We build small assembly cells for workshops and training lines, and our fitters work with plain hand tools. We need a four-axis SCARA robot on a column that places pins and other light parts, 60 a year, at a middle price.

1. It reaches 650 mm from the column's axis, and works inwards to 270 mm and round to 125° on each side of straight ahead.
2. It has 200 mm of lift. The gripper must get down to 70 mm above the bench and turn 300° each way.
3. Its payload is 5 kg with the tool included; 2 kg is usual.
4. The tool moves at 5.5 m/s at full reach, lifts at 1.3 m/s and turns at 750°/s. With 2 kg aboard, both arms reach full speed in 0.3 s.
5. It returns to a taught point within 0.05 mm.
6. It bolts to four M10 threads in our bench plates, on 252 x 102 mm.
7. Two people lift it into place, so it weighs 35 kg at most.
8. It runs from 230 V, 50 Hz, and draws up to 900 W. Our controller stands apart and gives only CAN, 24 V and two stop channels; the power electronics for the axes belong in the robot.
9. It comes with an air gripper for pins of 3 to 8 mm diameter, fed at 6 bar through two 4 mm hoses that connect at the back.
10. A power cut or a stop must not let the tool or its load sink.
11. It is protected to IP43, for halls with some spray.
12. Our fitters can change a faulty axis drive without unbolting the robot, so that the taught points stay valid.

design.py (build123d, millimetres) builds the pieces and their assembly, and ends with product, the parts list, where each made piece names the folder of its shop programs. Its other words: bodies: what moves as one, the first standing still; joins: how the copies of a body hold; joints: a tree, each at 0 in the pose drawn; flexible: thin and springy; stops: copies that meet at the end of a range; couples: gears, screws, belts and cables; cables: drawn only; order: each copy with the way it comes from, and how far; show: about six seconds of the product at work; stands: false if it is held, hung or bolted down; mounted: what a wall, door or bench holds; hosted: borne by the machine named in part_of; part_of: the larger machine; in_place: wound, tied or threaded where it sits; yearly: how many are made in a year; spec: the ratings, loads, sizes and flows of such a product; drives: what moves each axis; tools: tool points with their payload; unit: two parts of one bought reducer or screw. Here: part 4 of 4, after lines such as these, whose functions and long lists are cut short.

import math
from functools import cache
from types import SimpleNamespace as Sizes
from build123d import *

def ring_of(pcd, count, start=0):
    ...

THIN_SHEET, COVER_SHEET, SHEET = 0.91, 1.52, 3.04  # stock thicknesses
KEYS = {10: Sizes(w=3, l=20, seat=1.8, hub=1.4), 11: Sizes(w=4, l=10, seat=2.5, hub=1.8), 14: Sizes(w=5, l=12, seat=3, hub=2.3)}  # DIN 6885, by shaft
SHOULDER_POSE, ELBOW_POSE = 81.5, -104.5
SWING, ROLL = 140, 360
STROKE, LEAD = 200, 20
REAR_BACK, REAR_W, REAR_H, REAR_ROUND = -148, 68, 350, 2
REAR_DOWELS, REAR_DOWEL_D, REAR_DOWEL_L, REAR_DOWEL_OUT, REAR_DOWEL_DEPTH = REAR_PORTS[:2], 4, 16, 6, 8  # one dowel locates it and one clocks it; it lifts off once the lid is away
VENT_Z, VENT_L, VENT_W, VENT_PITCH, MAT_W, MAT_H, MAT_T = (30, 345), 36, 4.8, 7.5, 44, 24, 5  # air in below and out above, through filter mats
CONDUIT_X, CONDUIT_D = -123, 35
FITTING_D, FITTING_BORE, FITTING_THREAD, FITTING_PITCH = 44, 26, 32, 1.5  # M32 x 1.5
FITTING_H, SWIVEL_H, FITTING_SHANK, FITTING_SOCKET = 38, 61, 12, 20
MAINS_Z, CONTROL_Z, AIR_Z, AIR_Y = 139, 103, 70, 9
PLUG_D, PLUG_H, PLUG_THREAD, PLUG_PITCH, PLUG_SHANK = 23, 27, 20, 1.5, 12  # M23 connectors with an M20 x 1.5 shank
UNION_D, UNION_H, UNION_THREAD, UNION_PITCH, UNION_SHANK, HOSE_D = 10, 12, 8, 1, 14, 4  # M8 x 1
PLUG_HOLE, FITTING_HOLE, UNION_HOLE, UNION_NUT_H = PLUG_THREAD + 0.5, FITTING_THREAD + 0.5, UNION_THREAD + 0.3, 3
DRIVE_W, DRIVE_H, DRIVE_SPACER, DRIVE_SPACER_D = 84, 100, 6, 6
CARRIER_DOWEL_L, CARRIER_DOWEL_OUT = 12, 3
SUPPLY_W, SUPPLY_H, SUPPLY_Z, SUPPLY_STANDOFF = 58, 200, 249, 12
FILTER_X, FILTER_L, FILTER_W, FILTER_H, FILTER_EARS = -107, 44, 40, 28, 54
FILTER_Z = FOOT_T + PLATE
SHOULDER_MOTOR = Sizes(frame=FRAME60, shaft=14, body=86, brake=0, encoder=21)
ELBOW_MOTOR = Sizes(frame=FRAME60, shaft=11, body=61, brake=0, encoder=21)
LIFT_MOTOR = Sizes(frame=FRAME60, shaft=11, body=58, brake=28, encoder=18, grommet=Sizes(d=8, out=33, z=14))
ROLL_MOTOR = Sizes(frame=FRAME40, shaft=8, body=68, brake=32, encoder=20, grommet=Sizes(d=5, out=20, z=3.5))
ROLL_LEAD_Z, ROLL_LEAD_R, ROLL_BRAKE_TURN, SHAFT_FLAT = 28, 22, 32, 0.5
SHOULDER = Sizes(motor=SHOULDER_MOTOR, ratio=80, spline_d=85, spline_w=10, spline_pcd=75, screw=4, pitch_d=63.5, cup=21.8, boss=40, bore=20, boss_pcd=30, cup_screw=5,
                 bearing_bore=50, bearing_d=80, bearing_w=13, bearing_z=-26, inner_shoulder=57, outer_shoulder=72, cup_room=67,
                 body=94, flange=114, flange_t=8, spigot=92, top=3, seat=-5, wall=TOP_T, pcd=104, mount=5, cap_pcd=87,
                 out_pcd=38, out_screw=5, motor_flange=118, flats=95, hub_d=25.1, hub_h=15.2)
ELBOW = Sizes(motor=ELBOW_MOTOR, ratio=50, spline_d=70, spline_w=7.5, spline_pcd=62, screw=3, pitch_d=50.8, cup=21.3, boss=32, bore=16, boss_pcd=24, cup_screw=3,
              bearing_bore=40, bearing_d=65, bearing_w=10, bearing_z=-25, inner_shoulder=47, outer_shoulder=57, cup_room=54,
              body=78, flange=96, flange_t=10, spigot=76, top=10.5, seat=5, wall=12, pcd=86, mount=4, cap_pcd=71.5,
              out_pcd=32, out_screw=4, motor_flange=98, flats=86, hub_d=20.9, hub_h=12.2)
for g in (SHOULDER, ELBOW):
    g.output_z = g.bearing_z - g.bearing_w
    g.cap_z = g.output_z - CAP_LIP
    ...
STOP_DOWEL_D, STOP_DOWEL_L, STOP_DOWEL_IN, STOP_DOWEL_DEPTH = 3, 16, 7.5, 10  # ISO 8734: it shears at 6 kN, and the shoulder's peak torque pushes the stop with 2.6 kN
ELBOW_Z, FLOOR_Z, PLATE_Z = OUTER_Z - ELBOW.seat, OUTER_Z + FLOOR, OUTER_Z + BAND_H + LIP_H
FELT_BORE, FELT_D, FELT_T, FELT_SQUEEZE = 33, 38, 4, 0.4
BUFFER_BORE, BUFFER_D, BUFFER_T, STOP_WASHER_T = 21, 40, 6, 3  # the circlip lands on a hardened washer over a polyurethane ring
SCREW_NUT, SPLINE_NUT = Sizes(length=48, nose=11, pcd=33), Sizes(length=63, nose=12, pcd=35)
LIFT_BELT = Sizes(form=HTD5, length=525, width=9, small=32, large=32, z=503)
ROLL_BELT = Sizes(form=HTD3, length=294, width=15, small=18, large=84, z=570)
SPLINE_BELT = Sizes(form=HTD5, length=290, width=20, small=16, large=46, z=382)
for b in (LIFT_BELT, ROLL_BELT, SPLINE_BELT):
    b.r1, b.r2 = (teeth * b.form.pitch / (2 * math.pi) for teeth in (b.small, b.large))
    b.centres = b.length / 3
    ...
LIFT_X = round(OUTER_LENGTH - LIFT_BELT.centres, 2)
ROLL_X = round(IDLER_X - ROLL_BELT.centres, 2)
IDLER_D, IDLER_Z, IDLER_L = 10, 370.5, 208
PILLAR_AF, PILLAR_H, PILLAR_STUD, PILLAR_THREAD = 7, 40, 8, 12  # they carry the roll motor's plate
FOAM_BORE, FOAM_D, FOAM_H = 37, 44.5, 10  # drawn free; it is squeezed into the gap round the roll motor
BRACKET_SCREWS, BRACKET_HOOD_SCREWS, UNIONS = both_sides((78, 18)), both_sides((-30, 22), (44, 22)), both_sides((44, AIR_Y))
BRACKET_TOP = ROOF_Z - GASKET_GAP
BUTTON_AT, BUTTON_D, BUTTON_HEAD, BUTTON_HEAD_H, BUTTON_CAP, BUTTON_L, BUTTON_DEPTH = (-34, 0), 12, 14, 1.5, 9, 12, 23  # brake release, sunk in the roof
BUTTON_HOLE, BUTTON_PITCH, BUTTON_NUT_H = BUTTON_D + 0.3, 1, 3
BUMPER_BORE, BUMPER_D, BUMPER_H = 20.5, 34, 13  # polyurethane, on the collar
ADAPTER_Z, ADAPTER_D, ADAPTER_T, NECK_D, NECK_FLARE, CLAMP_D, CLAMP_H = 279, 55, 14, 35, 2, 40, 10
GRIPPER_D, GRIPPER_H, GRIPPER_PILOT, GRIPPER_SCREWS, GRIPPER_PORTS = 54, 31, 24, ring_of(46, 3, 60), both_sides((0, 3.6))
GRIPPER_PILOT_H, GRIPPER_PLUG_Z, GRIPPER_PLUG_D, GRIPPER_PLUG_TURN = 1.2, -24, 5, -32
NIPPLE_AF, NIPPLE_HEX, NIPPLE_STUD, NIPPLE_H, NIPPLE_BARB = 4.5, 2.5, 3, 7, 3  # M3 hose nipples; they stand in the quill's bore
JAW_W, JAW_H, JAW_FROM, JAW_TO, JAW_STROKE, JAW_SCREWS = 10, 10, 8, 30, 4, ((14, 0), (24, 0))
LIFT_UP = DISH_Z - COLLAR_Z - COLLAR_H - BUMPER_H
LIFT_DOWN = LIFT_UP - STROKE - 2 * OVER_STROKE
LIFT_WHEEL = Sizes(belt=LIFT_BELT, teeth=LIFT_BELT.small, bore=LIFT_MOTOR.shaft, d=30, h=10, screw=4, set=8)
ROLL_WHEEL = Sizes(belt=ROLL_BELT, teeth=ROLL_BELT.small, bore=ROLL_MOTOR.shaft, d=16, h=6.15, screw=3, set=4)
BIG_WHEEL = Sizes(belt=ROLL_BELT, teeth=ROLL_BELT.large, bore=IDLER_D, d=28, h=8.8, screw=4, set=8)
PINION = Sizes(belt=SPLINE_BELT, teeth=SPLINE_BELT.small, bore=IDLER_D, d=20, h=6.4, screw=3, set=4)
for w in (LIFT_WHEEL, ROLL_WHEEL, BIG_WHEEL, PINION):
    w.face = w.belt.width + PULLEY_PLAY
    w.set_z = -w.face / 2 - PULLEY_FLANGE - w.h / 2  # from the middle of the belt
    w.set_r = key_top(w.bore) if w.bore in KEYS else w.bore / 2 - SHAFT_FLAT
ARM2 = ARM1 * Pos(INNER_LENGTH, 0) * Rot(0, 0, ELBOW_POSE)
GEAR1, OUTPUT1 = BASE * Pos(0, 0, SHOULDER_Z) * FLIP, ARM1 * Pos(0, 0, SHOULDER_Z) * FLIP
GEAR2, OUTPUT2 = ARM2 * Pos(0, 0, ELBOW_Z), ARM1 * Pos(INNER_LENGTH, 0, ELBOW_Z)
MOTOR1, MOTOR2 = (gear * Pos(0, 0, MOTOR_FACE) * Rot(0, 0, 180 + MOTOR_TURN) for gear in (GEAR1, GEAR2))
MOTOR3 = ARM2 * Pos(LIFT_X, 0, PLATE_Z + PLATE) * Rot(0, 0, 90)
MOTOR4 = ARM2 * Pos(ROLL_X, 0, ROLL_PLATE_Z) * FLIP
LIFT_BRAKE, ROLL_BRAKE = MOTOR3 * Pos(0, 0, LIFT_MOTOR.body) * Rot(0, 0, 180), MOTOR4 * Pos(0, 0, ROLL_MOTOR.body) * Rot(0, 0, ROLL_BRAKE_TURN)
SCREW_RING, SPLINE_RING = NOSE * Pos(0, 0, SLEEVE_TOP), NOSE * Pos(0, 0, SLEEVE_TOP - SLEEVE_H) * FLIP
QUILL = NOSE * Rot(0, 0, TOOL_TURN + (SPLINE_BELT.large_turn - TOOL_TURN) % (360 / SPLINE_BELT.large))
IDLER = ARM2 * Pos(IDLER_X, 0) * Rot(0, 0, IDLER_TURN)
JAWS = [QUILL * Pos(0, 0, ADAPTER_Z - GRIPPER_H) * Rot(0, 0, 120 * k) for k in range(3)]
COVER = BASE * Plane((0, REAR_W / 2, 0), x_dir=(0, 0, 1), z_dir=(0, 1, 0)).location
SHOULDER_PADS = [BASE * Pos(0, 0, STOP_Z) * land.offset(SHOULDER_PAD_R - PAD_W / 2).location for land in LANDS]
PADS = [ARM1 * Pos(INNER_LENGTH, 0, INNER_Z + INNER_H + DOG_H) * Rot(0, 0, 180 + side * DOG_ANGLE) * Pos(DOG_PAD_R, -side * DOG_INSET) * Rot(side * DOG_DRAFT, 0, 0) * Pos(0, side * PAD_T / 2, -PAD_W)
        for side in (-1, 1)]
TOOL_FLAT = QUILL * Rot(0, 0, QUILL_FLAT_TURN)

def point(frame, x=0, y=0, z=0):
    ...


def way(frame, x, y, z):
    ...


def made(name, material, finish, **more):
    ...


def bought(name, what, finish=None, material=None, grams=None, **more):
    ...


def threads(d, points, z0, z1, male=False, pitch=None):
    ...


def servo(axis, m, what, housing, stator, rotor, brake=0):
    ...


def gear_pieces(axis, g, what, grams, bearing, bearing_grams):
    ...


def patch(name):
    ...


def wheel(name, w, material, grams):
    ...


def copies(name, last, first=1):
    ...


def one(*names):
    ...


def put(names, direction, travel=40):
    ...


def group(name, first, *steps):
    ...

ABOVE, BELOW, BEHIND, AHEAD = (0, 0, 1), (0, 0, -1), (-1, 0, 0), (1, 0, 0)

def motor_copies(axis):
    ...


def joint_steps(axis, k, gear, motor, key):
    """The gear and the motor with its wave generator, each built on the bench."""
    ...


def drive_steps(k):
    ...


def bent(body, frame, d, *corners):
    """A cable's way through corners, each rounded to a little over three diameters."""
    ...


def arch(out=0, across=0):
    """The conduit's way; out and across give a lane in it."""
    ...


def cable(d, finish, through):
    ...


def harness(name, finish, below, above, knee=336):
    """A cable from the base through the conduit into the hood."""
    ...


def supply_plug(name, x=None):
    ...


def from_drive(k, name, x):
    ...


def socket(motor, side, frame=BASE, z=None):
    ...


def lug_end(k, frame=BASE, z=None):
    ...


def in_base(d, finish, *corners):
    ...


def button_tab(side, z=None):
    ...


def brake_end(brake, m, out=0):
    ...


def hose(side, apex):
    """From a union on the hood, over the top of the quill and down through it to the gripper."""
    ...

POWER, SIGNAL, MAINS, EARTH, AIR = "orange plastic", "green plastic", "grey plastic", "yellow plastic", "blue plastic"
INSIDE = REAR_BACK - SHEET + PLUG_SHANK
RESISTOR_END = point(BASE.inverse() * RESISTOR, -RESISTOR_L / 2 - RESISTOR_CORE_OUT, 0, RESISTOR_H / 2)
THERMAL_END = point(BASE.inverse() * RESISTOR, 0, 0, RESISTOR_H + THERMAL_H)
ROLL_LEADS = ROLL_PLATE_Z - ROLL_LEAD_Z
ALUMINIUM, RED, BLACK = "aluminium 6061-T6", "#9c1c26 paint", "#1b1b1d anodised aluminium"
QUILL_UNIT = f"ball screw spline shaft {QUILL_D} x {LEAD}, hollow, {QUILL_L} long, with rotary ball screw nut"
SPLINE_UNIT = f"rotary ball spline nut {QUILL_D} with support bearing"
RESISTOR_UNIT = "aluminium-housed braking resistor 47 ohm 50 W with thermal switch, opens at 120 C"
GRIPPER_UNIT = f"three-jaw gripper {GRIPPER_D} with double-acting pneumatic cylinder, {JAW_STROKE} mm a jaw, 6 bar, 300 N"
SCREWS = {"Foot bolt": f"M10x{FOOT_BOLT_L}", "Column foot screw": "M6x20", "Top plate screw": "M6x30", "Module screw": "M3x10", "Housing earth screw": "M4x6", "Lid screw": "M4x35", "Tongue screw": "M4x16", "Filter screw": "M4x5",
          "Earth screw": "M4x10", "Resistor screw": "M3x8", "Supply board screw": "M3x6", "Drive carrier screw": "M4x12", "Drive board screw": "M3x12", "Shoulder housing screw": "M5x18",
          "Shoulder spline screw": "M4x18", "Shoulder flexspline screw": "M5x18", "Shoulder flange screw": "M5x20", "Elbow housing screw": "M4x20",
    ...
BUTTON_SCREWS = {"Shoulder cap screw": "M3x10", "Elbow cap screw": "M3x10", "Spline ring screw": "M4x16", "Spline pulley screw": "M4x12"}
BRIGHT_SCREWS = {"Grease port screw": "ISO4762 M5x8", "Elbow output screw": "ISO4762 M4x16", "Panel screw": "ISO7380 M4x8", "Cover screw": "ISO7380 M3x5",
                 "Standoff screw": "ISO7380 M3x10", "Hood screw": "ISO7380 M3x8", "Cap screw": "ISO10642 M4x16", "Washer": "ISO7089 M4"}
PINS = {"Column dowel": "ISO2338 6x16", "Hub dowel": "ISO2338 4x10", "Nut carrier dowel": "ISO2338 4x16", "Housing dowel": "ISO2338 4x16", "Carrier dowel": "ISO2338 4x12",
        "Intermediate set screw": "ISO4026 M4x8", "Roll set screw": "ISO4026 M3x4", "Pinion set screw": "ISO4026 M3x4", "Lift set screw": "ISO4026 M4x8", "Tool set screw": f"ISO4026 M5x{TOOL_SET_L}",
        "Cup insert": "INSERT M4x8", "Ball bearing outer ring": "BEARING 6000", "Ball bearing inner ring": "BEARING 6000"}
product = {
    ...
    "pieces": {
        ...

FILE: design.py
        **made("Rear lid", ALUMINIUM, BLACK),
        **made("Service cover", "aluminium 5052-H32", "#8c888c anodised aluminium"),
        **made("Connector panel", "aluminium 5052-H32", BLACK),
        **made("Drive carrier", "aluminium 5052-H32", "aluminium"),
        **made("Drive board", "FR4", "green"),
        **made("Supply board", "FR4", "green"),
        **gear_pieces("Shoulder", SHOULDER, "strain wave reducer, cup set size 25, 80 to 1, 63 N m, keyed bore opened to 14 mm and output holes to 5.5", 420, "crossed roller bearing 50 x 80 x 13, sealed, 20.9 kN", 270),
        **gear_pieces("Elbow", ELBOW, "strain wave reducer, cup set size 20, 50 to 1, 25 N m, keyed bore opened to 11 mm", 280, "crossed roller bearing 40 x 65 x 10, sealed, 10.6 kN", 160),
        **made("End washer", "stainless steel 303", "stainless steel"),
        **made("Shoulder stop", "steel C45", "blackened steel"),
        **made("Stop pad", "rubber", "black rubber"),
        **made("Inner arm", "aluminium A356", RED),
        **made("Shoulder cap", ALUMINIUM, RED),
        **made("Outer arm", "aluminium A356", RED),
        **made("Hood", "ABS", "#d6d1c8 paint"),
        **made("Nose cup", "PA12", RED),
        **made("Quill guard", "PA12", "grey plastic"),
        **made("Roof gasket", "foam", "black rubber"),
        **made("Stop block", "mild steel S235", "zinc steel"),
        **made("Conduit bracket", "mild steel S235", "zinc steel"),
        **made("Hood post", "free-cutting steel 11SMnPb30", "zinc steel"),
        **made("Lift motor plate", "mild steel S235", "zinc steel"),
        **made("Roll motor plate", "mild steel S235", "zinc steel"),
        **made("Nut carrier", ALUMINIUM, "aluminium"),
        **made("Screw nut pulley", ALUMINIUM, "aluminium"),
        **made("Screw pulley flange", "stainless steel 304", "stainless steel"),
        **made("Stop washer", "steel C45", "blackened steel"),
        **made("Spline nut pulley", ALUMINIUM, "aluminium"),
        **made("Spline pulley flange", ALUMINIUM, BLACK),
        **made("Intermediate shaft", "alloy steel 42CrMo4", "bright steel"),
        **made("Intermediate housing", ALUMINIUM, "aluminium"),
        **made("Stop collar", "steel C45", "blackened steel"),
        **made("Tool adapter", "brass C360", "brass"),
        **made("Finger", "alloy steel 42CrMo4", "blackened steel"),
        **made("Shoulder pad", "rubber", "black rubber"),
        **servo("Shoulder", SHOULDER_MOTOR, "AC servo motor 230 V 400 W, 1.27 N m, 6000 rpm, 60 frame, with", 330, 600, 300),
        **servo("Elbow", ELBOW_MOTOR, "AC servo motor 230 V 200 W, 0.64 N m, 6000 rpm, 60 frame, with", 260, 340, 200),
        **servo("Lift", LIFT_MOTOR, "AC servo motor 230 V 200 W, 0.64 N m, 6000 rpm, 60 frame, with 24 V spring brake 1.3 N m and", 250, 330, 230, 430),
        **servo("Roll", ROLL_MOTOR, "AC servo motor 230 V 150 W, 0.48 N m, 6000 rpm, 40 frame, with 24 V spring brake 0.48 N m and", 125, 230, 105, 200),
        **bought("Quill", QUILL_UNIT, "chrome", "bearing steel", 480),
        **bought("Screw nut", QUILL_UNIT, "bright steel", "bearing steel", 300, threads=threads(4, ring_of(SCREW_NUT.pcd, 6), 0, -9)),
        **bought("Screw nut ring", QUILL_UNIT, "bright steel", "bearing steel", 170),
        **bought("Spline nut", SPLINE_UNIT, "bright steel", "bearing steel", 370, threads=threads(4, ring_of(SPLINE_NUT.pcd, 6), 0, -9)),
        **bought("Spline nut ring", SPLINE_UNIT, "bright steel", "bearing steel", 170),
        **wheel("Lift motor pulley", LIFT_WHEEL, "aluminium", 75), **wheel("Roll motor pulley", ROLL_WHEEL, "steel", 30),
        **wheel("Intermediate pulley", BIG_WHEEL, "aluminium", 255), **wheel("Intermediate pinion", PINION, "steel", 68),
        **{name: {"bought": f"timing belt round-tooth {b.form.pitch} mm, {b.width} wide, endless, {b.length} long, {b.length // b.form.pitch} teeth{grade}", "material": "rubber", "finish": "black rubber",
                  "grams": grams, "flexible": True} for name, b, grams, grade in (("Lift belt", LIFT_BELT, 18, ""), ("Roll belt", ROLL_BELT, 11, ""), ("Spline belt", SPLINE_BELT, 22, ", high-power grade"))},
        **bought("Gripper body", GRIPPER_UNIT, "#8a7560 anodised aluminium", "aluminium", 200,
                 threads=threads(3, GRIPPER_SCREWS, 0, -8) + threads(3, GRIPPER_PORTS, GRIPPER_PILOT_H, GRIPPER_PILOT_H - NIPPLE_STUD - 2)),
        **bought("Hose nipple", "barbed hose nipple M3 for 4 x 2.5 tube, 10 bar", "nickel", "brass", 0.6, threads=threads(3, [(0, 0)], 0, -NIPPLE_STUD, True)),
        **bought("Gripper jaw", GRIPPER_UNIT, "dark grey steel", "steel", 18, threads=threads(3, JAW_SCREWS, 0, 7)),
        **bought("Conduit fitting", "corrugated conduit fitting NW 29, M32 x 1.5, straight", "black plastic", "PA6", 30, threads=threads(FITTING_THREAD, [(0, 0)], 0, -FITTING_SHANK, True, FITTING_PITCH)),
        **bought("Conduit swivel", "corrugated conduit fitting NW 29, M32 x 1.5, swivelling", "black plastic", "PA6", 60, threads=threads(FITTING_THREAD, [(0, 0)], 0, -FITTING_SHANK, True, FITTING_PITCH)),
        **bought("Swivel nut", "lock nut M32 x 1.5", "nickel", "brass", 14, threads=threads(FITTING_THREAD, [(0, 0)], 0, 5, pitch=FITTING_PITCH)),
        **bought("Mains connector", "panel connector M23, 6 pins, 630 V 28 A, keyed", "dark grey steel", "zinc", 55, threads=threads(PLUG_THREAD, [(0, 0)], 0, -PLUG_SHANK, True, PLUG_PITCH)),
        **bought("Control connector", "panel connector M23, 12 pins, 160 V 7 A, keyed", "dark grey steel", "zinc", 50, threads=threads(PLUG_THREAD, [(0, 0)], 0, -PLUG_SHANK, True, PLUG_PITCH)),
        **bought("Connector nut", "lock nut M20 x 1.5", "nickel", "brass", 6, threads=threads(PLUG_THREAD, [(0, 0)], 0, 4, pitch=PLUG_PITCH)),
        **bought("Air union", "push-in bulkhead union M8 x 1 for 4 mm tube, 10 bar", "nickel", "brass", 7, threads=threads(UNION_THREAD, [(0, 0)], 0, -UNION_SHANK, True, UNION_PITCH)),
        **bought("Cable clamp", "slit multi-hole strain relief insert for M32, 10 cables", "black rubber", "rubber EPDM", 4),
        **bought("Filter mat", f"air filter mat G3, {MAT_W} x {MAT_H} x {MAT_T}", "dark grey felt", "felt", 0.3),
        **bought("Mains filter", "mains filter 250 V 10 A", "tin", "steel", 110),
        **bought("Braking resistor", RESISTOR_UNIT, "#c9a23c anodised aluminium", "aluminium", 23),
        **bought("Resistor core", RESISTOR_UNIT, "black plastic", "ceramic", 12),
        **bought("Thermal switch", RESISTOR_UNIT, "black plastic", "PPS-GF40", 2),
        **bought("Brake release button", "panel push button 12 mm, momentary, flush, 2 A", "stainless steel", "stainless steel", 8, threads=threads(BUTTON_D, [(0, 0)], 0, -BUTTON_L, True, BUTTON_PITCH)),
        **bought("Button nut", "lock nut M12 x 1, 14 across flats", "nickel", "brass", 1.5, threads=threads(BUTTON_D, [(0, 0)], 0, BUTTON_NUT_H, pitch=BUTTON_PITCH)),
        **bought("Pillar", f"male-female hexagon standoff M4 x {PILLAR_H} + {PILLAR_STUD}, {PILLAR_AF} across flats, steel", "zinc steel", "steel", 13,
                 threads=threads(4, [(0, 0)], 0, -PILLAR_STUD, True) + threads(4, [(0, 0)], PILLAR_H, PILLAR_H - PILLAR_THREAD)),
        **bought("Earth terminal", "flag ring terminal M4, 1.5 mm2", "tin", "copper", 1),
        **bought("Power module", "three-phase IGBT power module STGIPS14K60, 600 V 14 A", "black plastic", "epoxy", 16),
        **bought("Standoff", f"hexagon standoff M3 x {SUPPLY_STANDOFF}, tapped through", "nickel", "brass", 2, threads=threads(3, [(0, 0)], 0, SUPPLY_STANDOFF)),
        **bought("Board spacer", f"spacer sleeve 3.2 x {DRIVE_SPACER_D} x {DRIVE_SPACER}", "aluminium", "aluminium", 0.3),
        **bought("Stop dowel", f"hardened dowel pin {STOP_DOWEL_D} m6 x {STOP_DOWEL_L}, steel, ISO 8734", "ground steel", "hardened steel, 60 HRC", 0.9),
        **bought("Foot washer", "washer ISO 7092 M10", "zinc steel", "steel", 2),
        **bought("Thick washer", "thick washer DIN 7349 M5", "zinc steel", "steel", 2.4),
        **bought("Hood spacer", "thick washer DIN 7349 M3", "zinc steel", "steel", 0.4),
        **{name: {"bought": f"parallel key DIN6885 A {KEYS[d].w} x {KEYS[d].w} x {KEYS[d].l}, steel C45", "material": "steel C45", "finish": "bright steel"}
           for name, d in (("Shoulder key", SHOULDER_MOTOR.shaft), ("Key", ELBOW_MOTOR.shaft), ("Pinion key", IDLER_D), ("Pulley key", IDLER_D))},
        **bought("Hood washer", "large or penny washer ISO7093 M3, 9 x 0.8, zinc steel", "zinc steel", "steel", 0.3),
        **bought("Lock washer", "serrated lock washer DIN 6798 A M4", "zinc steel", "spring steel", 0.2),
        **bought("Sealing ring", "flat sealing ring DIN 7603 5 x 9 x 1, copper, for M5", "copper", "copper", 0.4),
        **bought("Union nut", "lock nut M8 x 1, 10 across flats", "nickel", "brass", 1, threads=threads(UNION_THREAD, [(0, 0)], 0, UNION_NUT_H, pitch=UNION_PITCH)),
        **bought("Quill buffer", f"polyurethane buffer ring {BUFFER_BORE} x {BUFFER_D} x {BUFFER_T}, 90 Shore A", "black rubber", "rubber", 6),
        **bought("Collar buffer", f"slit polyurethane buffer ring {BUMPER_BORE} x {BUMPER_D} x {BUMPER_H}, 90 Shore A", "black rubber", "rubber", 8),
        **bought("Felt ring", f"oiled felt sealing ring {FELT_BORE} x {FELT_D} x {FELT_T}", "grey felt", "felt", 0.4),
        **bought("Foam ring", f"silicone sponge ring {FOAM_BORE} x {FOAM_D} x {FOAM_H}, for 200 C", "black rubber", "silicone", 2),
        **bought("Shaft seal", "rotary shaft seal 20 x 35 x 7, type A, nbr", "black rubber", "rubber NBR", 8),
        **bought("Shaft circlip", "shaft circlip DIN 471 10 x 1, groove 9.6 x 1.1", "blackened steel", "spring steel", 0.4, flexible=True),
        **bought("Quill circlip", "shaft circlip DIN 471 20 x 1.75, heavy type, groove 19 x 1.85", "blackened steel", "spring steel", 3, flexible=True),
        **{name: {"bought": "ISO4762 " + size + patch(name), "finish": "blackened steel", **({"hosted": True} if name == "Foot bolt" else {})} for name, size in SCREWS.items()},
        **{name: {"bought": "ISO7380 " + size, "finish": "blackened steel"} for name, size in BUTTON_SCREWS.items()},
        **{name: {"bought": what + patch(name), "finish": "zinc steel"} for name, what in BRIGHT_SCREWS.items()},
        **{name: {"bought": what} for name, what in PINS.items()},
    },
    "bodies": {
        "base": ["Foot plate-1"],
        "shoulder rotor": one("Shoulder motor rotor", "Shoulder wave generator", "Shoulder key", "Shoulder seal sleeve", "End washer", "End screw"),
        "inner arm": [*one("Inner arm", "Shoulder cap", "Cap screw"), *copies("Hub dowel", 2), *copies("Stop pad", 2),
                      *[copy for axis in ("Shoulder", "Elbow") for copy in (*one(f"{axis} bearing inner ring", f"{axis} output hub", f"{axis} friction shim", f"{axis} flexspline", f"{axis} clamp ring"),
                                                                            *copies(f"{axis} flexspline screw", 8), *copies(f"{axis} output screw", 8))]],
        "outer arm": [*one("Outer arm", "Elbow gear housing", "Elbow circular spline", "Elbow bearing outer ring", "Elbow bearing cap", "Elbow motor flange", "Stop block", "Roof gasket",
                           "Nut carrier", "Nut carrier dowel", "Screw nut ring", "Spline nut ring", "Intermediate housing", "Lift belt", "Roll belt", "Spline belt",
                           "Lift motor plate", "Roll motor plate", "Conduit bracket", "Conduit swivel", "Swivel nut", "Hood", "Quill guard", "Felt ring", "Nose cup", "Foam ring", "Brake release button", "Button nut"),
                      "Stop dowel-2", "Earth terminal-4", "Lock washer-3", "Earth screw-3", *copies("Union nut", 4, 3),
                      *[copy for axis in ("Elbow", "Lift", "Roll") for copy in motor_copies(axis) if "rotor" not in copy], "Shaft seal-2", "Cable clamp-2", *copies("Motor screw", 8, 5), *copies("Air union", 4, 3),
                      *[copy for name, count in (("Elbow housing screw", 8), ("Elbow O-ring", 2), ("Elbow spline screw", 12), ("Elbow cap screw", 8), ("Elbow flange screw", 4), ("Nut carrier screw", 4),
                                                 ("Nut ring screw", 6), ("Spline ring screw", 6), ("Washer", 8), ("Thick washer", 4), ("Intermediate housing screw", 4), ("Ball bearing outer ring", 2),
                                                 ("Motor plate screw", 8), ("Lift motor screw", 4), ("Pillar", 4), ("Stop block screw", 2), ("Hood spacer", 4),
                                                 ("Roll motor screw", 4), ("Bracket screw", 2), ("Hood post", 2), ("Hood washer", 6), ("Hood screw", 6), ("Cup insert", 3), ("Cup screw", 3)) for copy in copies(name, count)]],
        "elbow rotor": [*one("Elbow motor rotor", "Elbow wave generator", "Elbow seal sleeve"), "Key-1", "End washer-2", "End screw-2"],
        "lift rotor": [*one("Lift motor rotor", "Lift motor pulley", "Lift set screw"), "Key-2"],
        "screw nut": [*one("Screw nut", "Screw nut pulley", "Screw pulley flange", "Quill buffer", "Stop washer"), *copies("Screw pulley screw", 6)],
        "roll rotor": one("Roll motor rotor", "Roll motor pulley", "Roll set screw"),
        "intermediate shaft": [*one("Intermediate shaft", "Intermediate pulley", "Intermediate set screw", "Intermediate pinion", "Pinion set screw", "Pinion key", "Pulley key"),
                               *copies("Shaft circlip", 2), *copies("Ball bearing inner ring", 2)],
        "spline nut": [*one("Spline nut", "Spline nut pulley", "Spline pulley flange"), *copies("Spline pulley screw", 6)],
        "quill": [*one("Quill", "Quill circlip", "Stop collar", "Collar buffer", "Tool adapter", "Tool set screw", "Gripper body"), *copies("Hose nipple", 2), *copies("Clamp screw", 2), *copies("Gripper screw", 3)],
        **{f"jaw {k}": [f"Gripper jaw-{k}", f"Finger-{k}", *copies("Finger screw", 2 * k, 2 * k - 1)] for k in (1, 2, 3)},
    },
    # Screws are class 12.9 in the gears and 8.8 elsewhere. All on moving parts are set with threadlocker, and those of hood and cup have a nylon patch.
    "joins": [
        *[[f"Column dowel-{k}", "Foot plate-1" if k < 3 else "Top plate-1", "press"] for k in (1, 2, 3, 4)],
        ["Hub dowel-1", "Shoulder output hub-1", "press"], ["Hub dowel-2", "Elbow output hub-1", "press"], ["Nut carrier dowel-1", "Outer arm-1", "press"],
        ["Stop dowel-1", "Shoulder gear housing-1", "press"], ["Stop dowel-2", "Outer arm-1", "press"], *[[pin, "Foot plate-1", "press"] for pin in copies("Housing dowel", 2) + copies("Carrier dowel", 2)],
        *[[copy, "Shoulder stop-1", "glue"] for copy in copies("Shoulder pad", 2)], *[[copy, "Inner arm-1", "glue"] for copy in copies("Stop pad", 2)], ["Collar buffer-1", "Stop collar-1", "glue"],
        ["Quill buffer-1", "Screw nut pulley-1", "glue"], ["Stop washer-1", "Quill buffer-1", "glue"], ["Felt ring-1", "Quill guard-1", "glue"], ["Roof gasket-1", "Conduit bracket-1", "glue"],
        ["Shaft seal-1", "Shoulder motor flange-1", "press"], ["Shaft seal-2", "Elbow motor flange-1", "press"],
        *[[f"Ball bearing outer ring-{k}", "Intermediate housing-1", "press"] for k in (1, 2)],
        *[[f"Ball bearing inner ring-{k}", "Intermediate shaft-1", "press"] for k in (1, 2)],  # a light js5 fit, between the two circlips
        *[[insert, "Nose cup-1", "press"] for insert in copies("Cup insert", 3)],  # knurled and melted in
        *[[f"Power module-{k}", f"Drive board-{k}", "solder"] for k in (1, 2, 3, 4)], ["Quill guard-1", "Hood-1", "glue"], ["Foam ring-1", "Roll brake-1", "press"], ["Foam ring-1", "Outer arm-1", "press"],
        ["Cable clamp-1", "Conduit fitting-1", "press"], ["Cable clamp-2", "Conduit swivel-1", "press"],
        *[[mat, "Rear housing-1", "glue"] for mat in copies("Filter mat", 2)],  # stuck on by their rims, and peeled off at an overhaul
        ["Stop collar-1", "Quill-1", "clamp"], ["Tool adapter-1", "Quill-1", "clamp"], ["Quill circlip-1", "Quill-1", "clamp"],
    ],
    "joints": [
        {"name": "shoulder", "type": "hinge", "on": "base", "moves": "inner arm", "at": point(GEAR1), "axis": ABOVE, "range": [-SWING - SHOULDER_POSE, SWING - SHOULDER_POSE]},
        {"name": "elbow", "type": "hinge", "on": "inner arm", "moves": "outer arm", "at": point(GEAR2), "axis": ABOVE, "range": [-SWING - ELBOW_POSE, SWING - ELBOW_POSE]},
        {"name": "roll", "type": "hinge", "on": "outer arm", "moves": "spline nut", "at": point(SPLINE_RING), "axis": ABOVE, "range": [-ROLL, ROLL]},
        {"name": "lift", "type": "slide", "on": "spline nut", "moves": "quill", "at": point(SPLINE_RING), "axis": ABOVE, "range": [LIFT_DOWN, LIFT_UP]},  # from stop to stop
        {"name": "shoulder rotor", "type": "hinge", "on": "base", "moves": "shoulder rotor", "at": point(MOTOR1), "axis": ABOVE},
        *[{"name": name, "type": "hinge", "on": "outer arm", "moves": name, "at": point(place), "axis": ABOVE}
          for name, place in (("elbow rotor", MOTOR2), ("lift rotor", MOTOR3), ("roll rotor", MOTOR4), ("screw nut", SCREW_RING), ("intermediate shaft", IDLER * Pos(0, 0, FLOOR_Z)))],
        *[{"name": f"jaw {k}", "type": "slide", "on": "quill", "moves": f"jaw {k}", "at": point(place, JAW_FROM, 0, JAW_H / 2), "axis": way(place, 1, 0, 0), "range": [0, JAW_STROKE]} for k, place in enumerate(JAWS, 1)],
    ],
    # The pads of shoulder and elbow lie 3 degrees beyond their ranges, which are the controller's. They take an overrun at teaching speed; the controller brakes faster moves in time, but not in a power cut: the stops for that are still to be worked out.
    # The elbow's pads bear its peak torque. The shoulder's give way at about 45 N m: at 145 degrees the lug lands on the steel above and below them, which bears the peak torque
    # and keeps the arm 5 degrees off the conduit fitting.
    "stops": [{"joint": "lift", "at": LIFT_UP, "between": ["Collar buffer-1", "Spline pulley flange-1"]}, {"joint": "lift", "at": LIFT_DOWN, "between": ["Quill circlip-1", "Stop washer-1"]},
              *[{"joint": f"jaw {k}", "at": at, "between": [f"Gripper jaw-{k}", "Gripper body-1"]} for k in (1, 2, 3) for at in (0, JAW_STROKE)]],
    "couples": [
        {"follows": "shoulder rotor", "drive": "shoulder", "ratio": -SHOULDER.ratio, "between": ["Shoulder wave generator-1", "Shoulder flexspline-1"], "unit": True},
        {"follows": "elbow rotor", "drive": "elbow", "ratio": ELBOW.ratio, "between": ["Elbow wave generator-1", "Elbow flexspline-1"], "unit": True},
        {"follows": "screw nut", "drive": "lift", "ratio": -360 / LEAD, "between": ["Screw nut-1", "Quill-1"], "unit": True},  # it also turns one to one with the roll, to keep the height
        {"follows": "lift rotor", "drive": "screw nut", "between": ["Lift motor pulley-1", "Screw nut pulley-1"], "belt": "Lift belt-1"},
        {"follows": "intermediate shaft", "drive": "roll", "between": ["Intermediate pinion-1", "Spline nut pulley-1"], "belt": "Spline belt-1"},
        {"follows": "roll rotor", "drive": "intermediate shaft", "between": ["Roll motor pulley-1", "Intermediate pulley-1"], "belt": "Roll belt-1"},
    ],
    # The gears limit the torque of axes 1 and 2, and the controller's power cap their speed. Lift: 0.64 N m on a lead of 20 at 85 %. Roll: 0.48 N m x 84 / 18 x 46 / 16 at 90 %; its peak pulls the belts with 145 and 410 N.
    "drives": [
        {"joint": "shoulder", "by": one("Shoulder motor stator", "Shoulder motor rotor"), "rated": 63, "peak": 137, "speed": 317},
        {"joint": "elbow", "by": one("Elbow motor stator", "Elbow motor rotor"), "rated": 24, "peak": 56, "speed": 400},
        {"joint": "lift", "by": one("Lift motor stator", "Lift motor rotor"), "rated": 170, "peak": 500, "speed": 1500, "brake": True, "with": "roll"},
        {"joint": "roll", "by": one("Roll motor stator", "Roll motor rotor"), "rated": 5.7, "peak": 15, "speed": 860, "brake": True},
        *[{"joint": f"jaw {k}", "by": ["Gripper body-1", f"Gripper jaw-{k}"], "rated": 100, "peak": 100, "speed": 100} for k in (1, 2, 3)],  # one piston moves the three jaws together
    ],
    "tools": [{"on": "Tool adapter-1", "at": point(QUILL, z=ADAPTER_Z), "payload_kg": 5}],

    # Rails: 230 V 50 Hz, 7 A at the full 900 W, from the mains connector through the filter to the supply board's 10 A fuse, the stop relays in series, a 47 ohm precharge resistor and the rectifier.
    #        A relay bridges that resistor 1.5 s after every start, when the link is full; the controller enables the drives after 2 s.
    #        325 V DC link on 1320 uF, 3 A at the full 900 W, from the supply board to the four drive boards in a chain; from 379 V its chopper switches in the braking resistor.
    #        24 V 2 A from the controller through the control connector, with CAN, both stop channels and the air valve's two coils; on to the drive boards by the bus cable, whose last plug has the 120 ohm.
    # Motors: shoulder 2.8 A (8.5 A peak), elbow and lift 1.6 A (4.8 A), roll 1.4 A (4.2 A), each by its orange cable from its own board's 14 A power module.
    #        Each board measures two phase currents, in both directions, and the link's voltage, and limits torque and heating. Motors are cooled through their flanges, modules through carrier and foot.
    # Encoders: 5 V and RS-485 from the same board by the green cable; they count turns without a battery.
    # Brakes of lift and roll: 24 V 0.6 A from the supply board's brake output by the grey cable. Its third core brings 24 V to the release button, which opens both while the drives are off.
    # Stop: the controller's stop button brakes all axes, and its safety timer opens both channels 0.3 s later. Each channel by itself locks all four power modules through an optical relay
    #        and drops its mains relay; the brakes close, and a third relay empties the link into the braking resistor within half a second, as it does when the controller is switched off.
    #        All the relays' contacts are on the live side; their force-guided break contacts report through an optocoupler and the bus cable to the shoulder's drive board, and from there by CAN. The braking resistor's thermal switch drops both mains relays.
    # Earth: from the mains connector to the foot, and by yellow leads on to the rear housing and the outer arm; column, top plate and motors are bolted to these on bare faces.
    # Air: two 4 mm hoses at 6 bar from the panel through conduit, hood and quill to the gripper; its valve comes in the box and stands outside the robot, and the shoulder's drive board switches it.
    "cables": [
        cable(CONDUIT_D, "black plastic", arch()),  # corrugated, and held at its ends only
        hose(-1, (186, -9, 760)), hose(1, (172, 9, 772)),
        in_base(6, MAINS, (INSIDE, 0, MAINS_Z), (FILTER_X - 12, 0, MAINS_Z), (FILTER_X - 12, 0, FILTER_Z + FILTER_H + 6)),
        in_base(6, MAINS, (FILTER_X + 12, 0, FILTER_Z + FILTER_H + 6), (FILTER_X + 12, 0, 75), (-88, 20, 120), supply_plug("mains", -88), supply_plug("mains")),
        in_base(3, EARTH, (INSIDE, 5, MAINS_Z), lug_end(0, z=MAINS_Z), lug_end(0)),
        in_base(3, EARTH, lug_end(2), lug_end(2, z=lug_end(4)[2]), (-115, *lug_end(4)[1:]), lug_end(4)),
        harness("earth", EARTH, [lug_end(1), lug_end(1, z=45), (-88, 0, 75)], [580, lug_end(3, ARM2, 580), lug_end(3, ARM2)]),
        in_base(6, MAINS, (INSIDE, 0, CONTROL_Z), (-90, -8, CONTROL_Z), (-90, -8, supply_plug("control")[2]), supply_plug("control")),
        in_base(3, "white plastic", supply_plug("thermal"), supply_plug("thermal", -106), (-94, *THERMAL_END[1:]), THERMAL_END),
        *[in_base(2.5, "red plastic", *[(x, y + side * 3.8, z) for x, y, z in (supply_plug("resistor"), supply_plug("resistor", RESISTOR_END[0]))], (RESISTOR_END[0], side * 2, RESISTOR_END[2])) for side in (-1, 1)],
        in_base(5, "red plastic", supply_plug("link"), supply_plug("link", -98), *reversed(from_drive(1, "link", -68))),
        in_base(5, "violet plastic", supply_plug("bus"), supply_plug("bus", -86), *reversed(from_drive(0, "bus", -86))),
        *[in_base(5, finish, *from_drive(a, name, -70), *reversed(from_drive(b, name, -70)))
          for name, finish, chain in (("link", "red plastic", (1, 0, 2, 3)), ("bus", "violet plastic", (0, 1, 3, 2))) for a, b in zip(chain, chain[1:])],
        in_base(6, POWER, *from_drive(0, "motor", -78), (-78, 15, 280), (-50, 15, 280), socket(MOTOR1, 1, z=280), socket(MOTOR1, 1)),
        in_base(5, SIGNAL, *from_drive(0, "encoder", -72), (-72, 9, 268), socket(MOTOR1, -1, z=268), socket(MOTOR1, -1)),
        harness("elbow motor", POWER, from_drive(1, "motor", -84), [600, socket(MOTOR2, 1, ARM2, 578), socket(MOTOR2, 1, ARM2)]),
        harness("elbow encoder", SIGNAL, from_drive(1, "encoder", -90), [600, socket(MOTOR2, -1, ARM2, 578), socket(MOTOR2, -1, ARM2)]),
        harness("lift motor", POWER, from_drive(2, "motor", -90), [586, (40, 38, 586), socket(MOTOR3, 1, ARM2, 586), socket(MOTOR3, 1, ARM2)]),
        harness("lift encoder", SIGNAL, from_drive(2, "encoder", -96), [593, (40, 38, 593), socket(MOTOR3, -1, ARM2, 593), socket(MOTOR3, -1, ARM2)]),
        harness("roll motor", POWER, from_drive(3, "motor", -96), [592, (40, -38, 592), (ROLL_X, -38, 584), (ROLL_X, -38, ROLL_LEADS), (ROLL_X, -ROLL_LEAD_R, ROLL_LEADS)]),
        harness("roll encoder", SIGNAL, from_drive(3, "encoder", -78), [598, (40, -38, 598), (ROLL_X + 8, -38, 598), (ROLL_X, 38, 598), (ROLL_X, 38, ROLL_LEADS), (ROLL_X, ROLL_LEAD_R, ROLL_LEADS)]),
        harness("brake", MAINS, [supply_plug("brake"), supply_plug("brake", -103)], [584, button_tab(1, 584), button_tab(1)], knee=354),
        cable(3, MAINS, bent("outer arm", ARM2, 3, button_tab(-1), button_tab(-1, 587), (20, -38, 587), (LIFT_X + 48, -38, 587), brake_end(LIFT_BRAKE, LIFT_MOTOR, 15), brake_end(LIFT_BRAKE, LIFT_MOTOR))),
        cable(3, MAINS, bent("outer arm", ARM2, 3, button_tab(-1), button_tab(-1, 582), (20, -38, 582), (*brake_end(ROLL_BRAKE, ROLL_MOTOR, 24)[:2], 582),
                             brake_end(ROLL_BRAKE, ROLL_MOTOR, 24), brake_end(ROLL_BRAKE, ROLL_MOTOR))),
        *[harness(f"air {k}", AIR, [(REAR_BACK - SHEET + UNION_SHANK, side * AIR_Y, AIR_Z), (-90, side * AIR_Y, AIR_Z)], [594, (*union_at, 594), (*union_at, BRACKET_TOP - UNION_SHANK)])
          for k, side, union_at in zip((1, 2), (-1, 1), UNIONS)],
    ],
    "order": [
        *joint_steps("Shoulder", 1, GEAR1, MOTOR1, "Shoulder key-1"), *joint_steps("Elbow", 2, GEAR2, MOTOR2, "Key-1"),
        {"put": ["Foot plate-1"]}, put([*copies("Column dowel", 2), *copies("Housing dowel", 2), *copies("Carrier dowel", 2)], ABOVE),
        put("Column-1", ABOVE, 250), put(copies("Column foot screw", 6), BELOW),
        put(copies("Earth terminal", 2), ABOVE), put("Earth terminal-3", ABOVE), put(copies("Lock washer", 2), ABOVE), put(copies("Earth screw", 2), ABOVE),
        # To change a board on the installed robot: unplug through the hatches, take off rear lid and housing, undo the carrier's three screws, lift it off its dowels and draw it out, filter and all.
        group("drives", "Drive carrier-1", *[step for k in (1, 2, 3, 4) for step in drive_steps(k)], put("Mains filter-1", ABOVE), put(copies("Filter screw", 2), ABOVE)),
        {"put": ["@drives"], "path": [[0, 0, CARRIER_DOWEL_OUT + 0.5], [-140, 0, 0]]}, put(copies("Drive carrier screw", 3), ABOVE),
        put(one("Braking resistor", "Resistor core", "Thermal switch"), BEHIND), put(copies("Resistor screw", 2), BEHIND),
        group("shoulder stop", "Shoulder stop-1", *[put(f"Shoulder pad-{k}", way(place, 0, 0, 1)) for k, place in enumerate(SHOULDER_PADS, 1)]),
        group("shoulder", "Top plate-1", put(copies("Column dowel", 4, 3), BELOW), put("@Shoulder gear", ABOVE), put([*copies("Shoulder housing screw", 8), "Stop dowel-1"], ABOVE, 60),
              put("@shoulder stop", ABOVE, 60), put(copies("Shoulder stop screw", 2), ABOVE, 60), put("@Shoulder motor", BELOW, 50),
              put(copies("Shoulder flange screw", 4), BELOW, 130), put("Sealing ring-1", AHEAD), put("Grease port screw-1", AHEAD)),
        put("@shoulder", ABOVE, 130), put(copies("Top plate screw", 6), ABOVE, 80),
        put("Inner arm-1", ABOVE, 60), put(copies("Shoulder output screw", 8), ABOVE), put("Shoulder cap-1", ABOVE), put("Cap screw-1", ABOVE),
        put("Stop pad-1", way(PADS[0], 0, -1, 0)), put("Stop pad-2", way(PADS[1], 0, 1, 0)),
        group("panel", "Connector panel-1", put([*one("Mains connector", "Control connector"), *copies("Air union", 2)], BEHIND), put([*copies("Connector nut", 2), *copies("Union nut", 2)], AHEAD)),
        group("rear", "Rear housing-1", put([*copies("Filter mat", 2), "Earth terminal-5"], AHEAD, 100), put("Lock washer-4", AHEAD, 100), put("Housing earth screw-1", AHEAD, 100),
              put(copies("Standoff", 5), AHEAD, 100), put(copies("Standoff screw", 5), BEHIND),
              {"put": ["Supply board-1"], "path": [[3, 0, 0], [0, 0, 220]]}, put(copies("Supply board screw", 5), AHEAD, 100), put("@panel", BEHIND), put(copies("Panel screw", 4), BEHIND)),
        {"put": ["@rear"], "path": [[0, 0, REAR_DOWEL_OUT + 1], [-110, 0, 0]]}, put("Rear lid-1", BEHIND, 100),
        put([*copies("Lid screw", 4), *copies("Tongue screw", 2)], ABOVE, 80), put("Conduit fitting-1", ABOVE), put("Cable clamp-1", ABOVE, 60),
        # The lower bearing is pressed onto the bare shaft. The upper one goes on last, under a sleeve that bears on both its rings, while the shaft's end stands on the anvil.
        group("shaft", "Intermediate shaft-1", put(one("Ball bearing outer ring", "Ball bearing inner ring"), BELOW, 50), put("Shaft circlip-1", BELOW)),
        group("intermediate", "Intermediate housing-1", put("@shaft", BELOW, 185), put(["Ball bearing outer ring-2", "Ball bearing inner ring-2"], ABOVE, 50),
              put("Shaft circlip-2", ABOVE), put(one("Pinion key", "Pulley key"), way(IDLER, 1, 0, 0)),
              put("Intermediate pinion-1", BELOW), put("Pinion set screw-1", way(IDLER, 1, 0, 0))),
        group("lift drive", "Lift motor plate-1", put(motor_copies("Lift"), ABOVE), put(copies("Lift motor screw", 4), ABOVE, 120), put("Key-2", way(MOTOR3, 1, 0, 0), 60),
              put("Lift motor pulley-1", BELOW), put("Lift set screw-1", way(MOTOR3, 1, 0, 0))),
        group("roll drive", "Roll motor plate-1", put(motor_copies("Roll"), BELOW), put(copies("Roll motor screw", 4), BELOW, 130), put("Roll motor pulley-1", ABOVE), put("Roll set screw-1", way(ARM2, 1, 0, 0))),
        group("bracket", "Conduit bracket-1", put("Roof gasket-1", ABOVE), put([*one("Conduit swivel", "Brake release button"), *copies("Air union", 4, 3)], ABOVE),
              put([*one("Swivel nut", "Button nut"), *copies("Union nut", 4, 3)], BELOW, 170), put("Cable clamp-2", ABOVE, 90)),
        group("hood", "Hood-1", put("Quill guard-1", BELOW, 100), put("Felt ring-1", BELOW)),
        group("cup", "Nose cup-1", put(copies("Cup insert", 3), ABOVE)),
        # The endless belts are looped over their pulleys while slack, and their drives are then slid to tension them
        group("outer arm", "Outer arm-1", put("@Elbow gear", BELOW), put(copies("Elbow housing screw", 8), BELOW, 70), put("@Elbow motor", ABOVE, 70), put(copies("Elbow flange screw", 4), ABOVE, 120),
              put("Stop dowel-2", BELOW), put("Stop block-1", BELOW), put(copies("Stop block screw", 2), BELOW),
              put("Nut carrier dowel-1", ABOVE, 60), put("Nut carrier-1", ABOVE, 130), put(copies("Nut carrier screw", 4), ABOVE, 60),
              put(one("Quill", "Screw nut", "Screw nut ring"), ABOVE, 240), put(copies("Nut ring screw", 6), ABOVE, 60),
              put(one("Spline nut", "Spline nut ring"), BELOW, 180), put(copies("Spline ring screw", 6), BELOW, 130),
              put("Screw pulley flange-1", ABOVE, 200), put("Screw nut pulley-1", ABOVE, 200), put(copies("Screw pulley screw", 6), ABOVE, 200),
              put("Quill buffer-1", ABOVE, 200), put("Stop washer-1", ABOVE, 200), put("Quill circlip-1", ABOVE),
              put("Spline nut pulley-1", BELOW, 120), put("Spline pulley flange-1", BELOW, 120), put(copies("Spline pulley screw", 6), BELOW, 120),
              put("@intermediate", ABOVE, 150), put(copies("Thick washer", 4), ABOVE, 90), put(copies("Intermediate housing screw", 4), ABOVE, 90),
              {"put": ["Spline belt-1"], "in_place": "wound"}, put("@cup", BELOW, 190), put(copies("Cup screw", 3), ABOVE, 70),
              put("Earth terminal-4", ABOVE, 80), put("Lock washer-3", ABOVE, 80), put("Earth screw-3", ABOVE, 80), put("@bracket", ABOVE, 150), put(copies("Bracket screw", 2), ABOVE, 170),
              put("@lift drive", ABOVE, 150), {"put": ["Lift belt-1"], "in_place": "wound"}, put(copies("Pillar", 4), ABOVE, 120), put("@roll drive", ABOVE, 150), put("Foam ring-1", BELOW, 50),
              put(copies("Washer", 8), ABOVE, 120), put(copies("Motor plate screw", 8), ABOVE, 130),
              put("Intermediate pulley-1", ABOVE), put("Intermediate set screw-1", way(IDLER, 1, 0, 0), 60), {"put": ["Roll belt-1"], "in_place": "wound"}, put(copies("Hood post", 2), ABOVE, 120)),
        put("@outer arm", ABOVE, 60), put(copies("Elbow output screw", 8), BELOW),
        # The harness is drawn in, and all leads and hoses in the base are joined through the two hatches.
        put("Service cover-1", way(COVER, 0, 0, 1)), put(copies("Cover screw", 6), way(COVER, 0, 0, 1)),
        put(copies("Hood spacer", 4), ABOVE), put("@hood", ABOVE, 190), put(copies("Hood washer", 6), ABOVE), put(copies("Hood screw", 6), ABOVE),
        group("collar", "Stop collar-1", put("Collar buffer-1", ABOVE)), put("@collar", BELOW, 60), put("Clamp screw-1", way(QUILL, 0, 1, 0)),
        group("tool", ["Gripper body-1", *copies("Gripper jaw", 3)], put(copies("Finger", 3), BELOW), put(copies("Finger screw", 6), BELOW), put(copies("Hose nipple", 2), ABOVE),
              put("Tool adapter-1", ABOVE), put(copies("Gripper screw", 3), ABOVE, 50)),
        put("@tool", BELOW), put("Tool set screw-1", way(TOOL_FLAT, 1, 0, 0)), put("Clamp screw-2", way(QUILL, 0, 1, 0)),
        put(copies("Foot washer", 4), ABOVE), put(copies("Foot bolt", 4), ABOVE),
    ],
    "show": [
        {"move": {"lift": -150, "jaw 1": 4, "jaw 2": 4, "jaw 3": 4}, "seconds": 0.7}, {"move": {"jaw 1": 1, "jaw 2": 1, "jaw 3": 1}, "seconds": 0.3}, {"move": {"lift": 20}, "seconds": 0.6},
        {"move": {"shoulder": -110, "elbow": 160, "roll": 180}, "seconds": 1.5}, {"move": {"lift": -150}, "seconds": 0.6}, {"move": {"jaw 1": 4, "jaw 2": 4, "jaw 3": 4}, "seconds": 0.3},
        {"move": {"lift": 0}, "seconds": 0.6}, {"move": {"shoulder": 0, "elbow": 0, "roll": 0, "jaw 1": 0, "jaw 2": 0, "jaw 3": 0}, "seconds": 1.5},
    ],
    "stands": False,
    "mounted": ["Foot plate-1", *copies("Foot bolt", 4)],
    "part_of": "assembly cell",
    "spec": {"grams": 28000, "volts": 230, "watts": 900, "ip": 43},
}
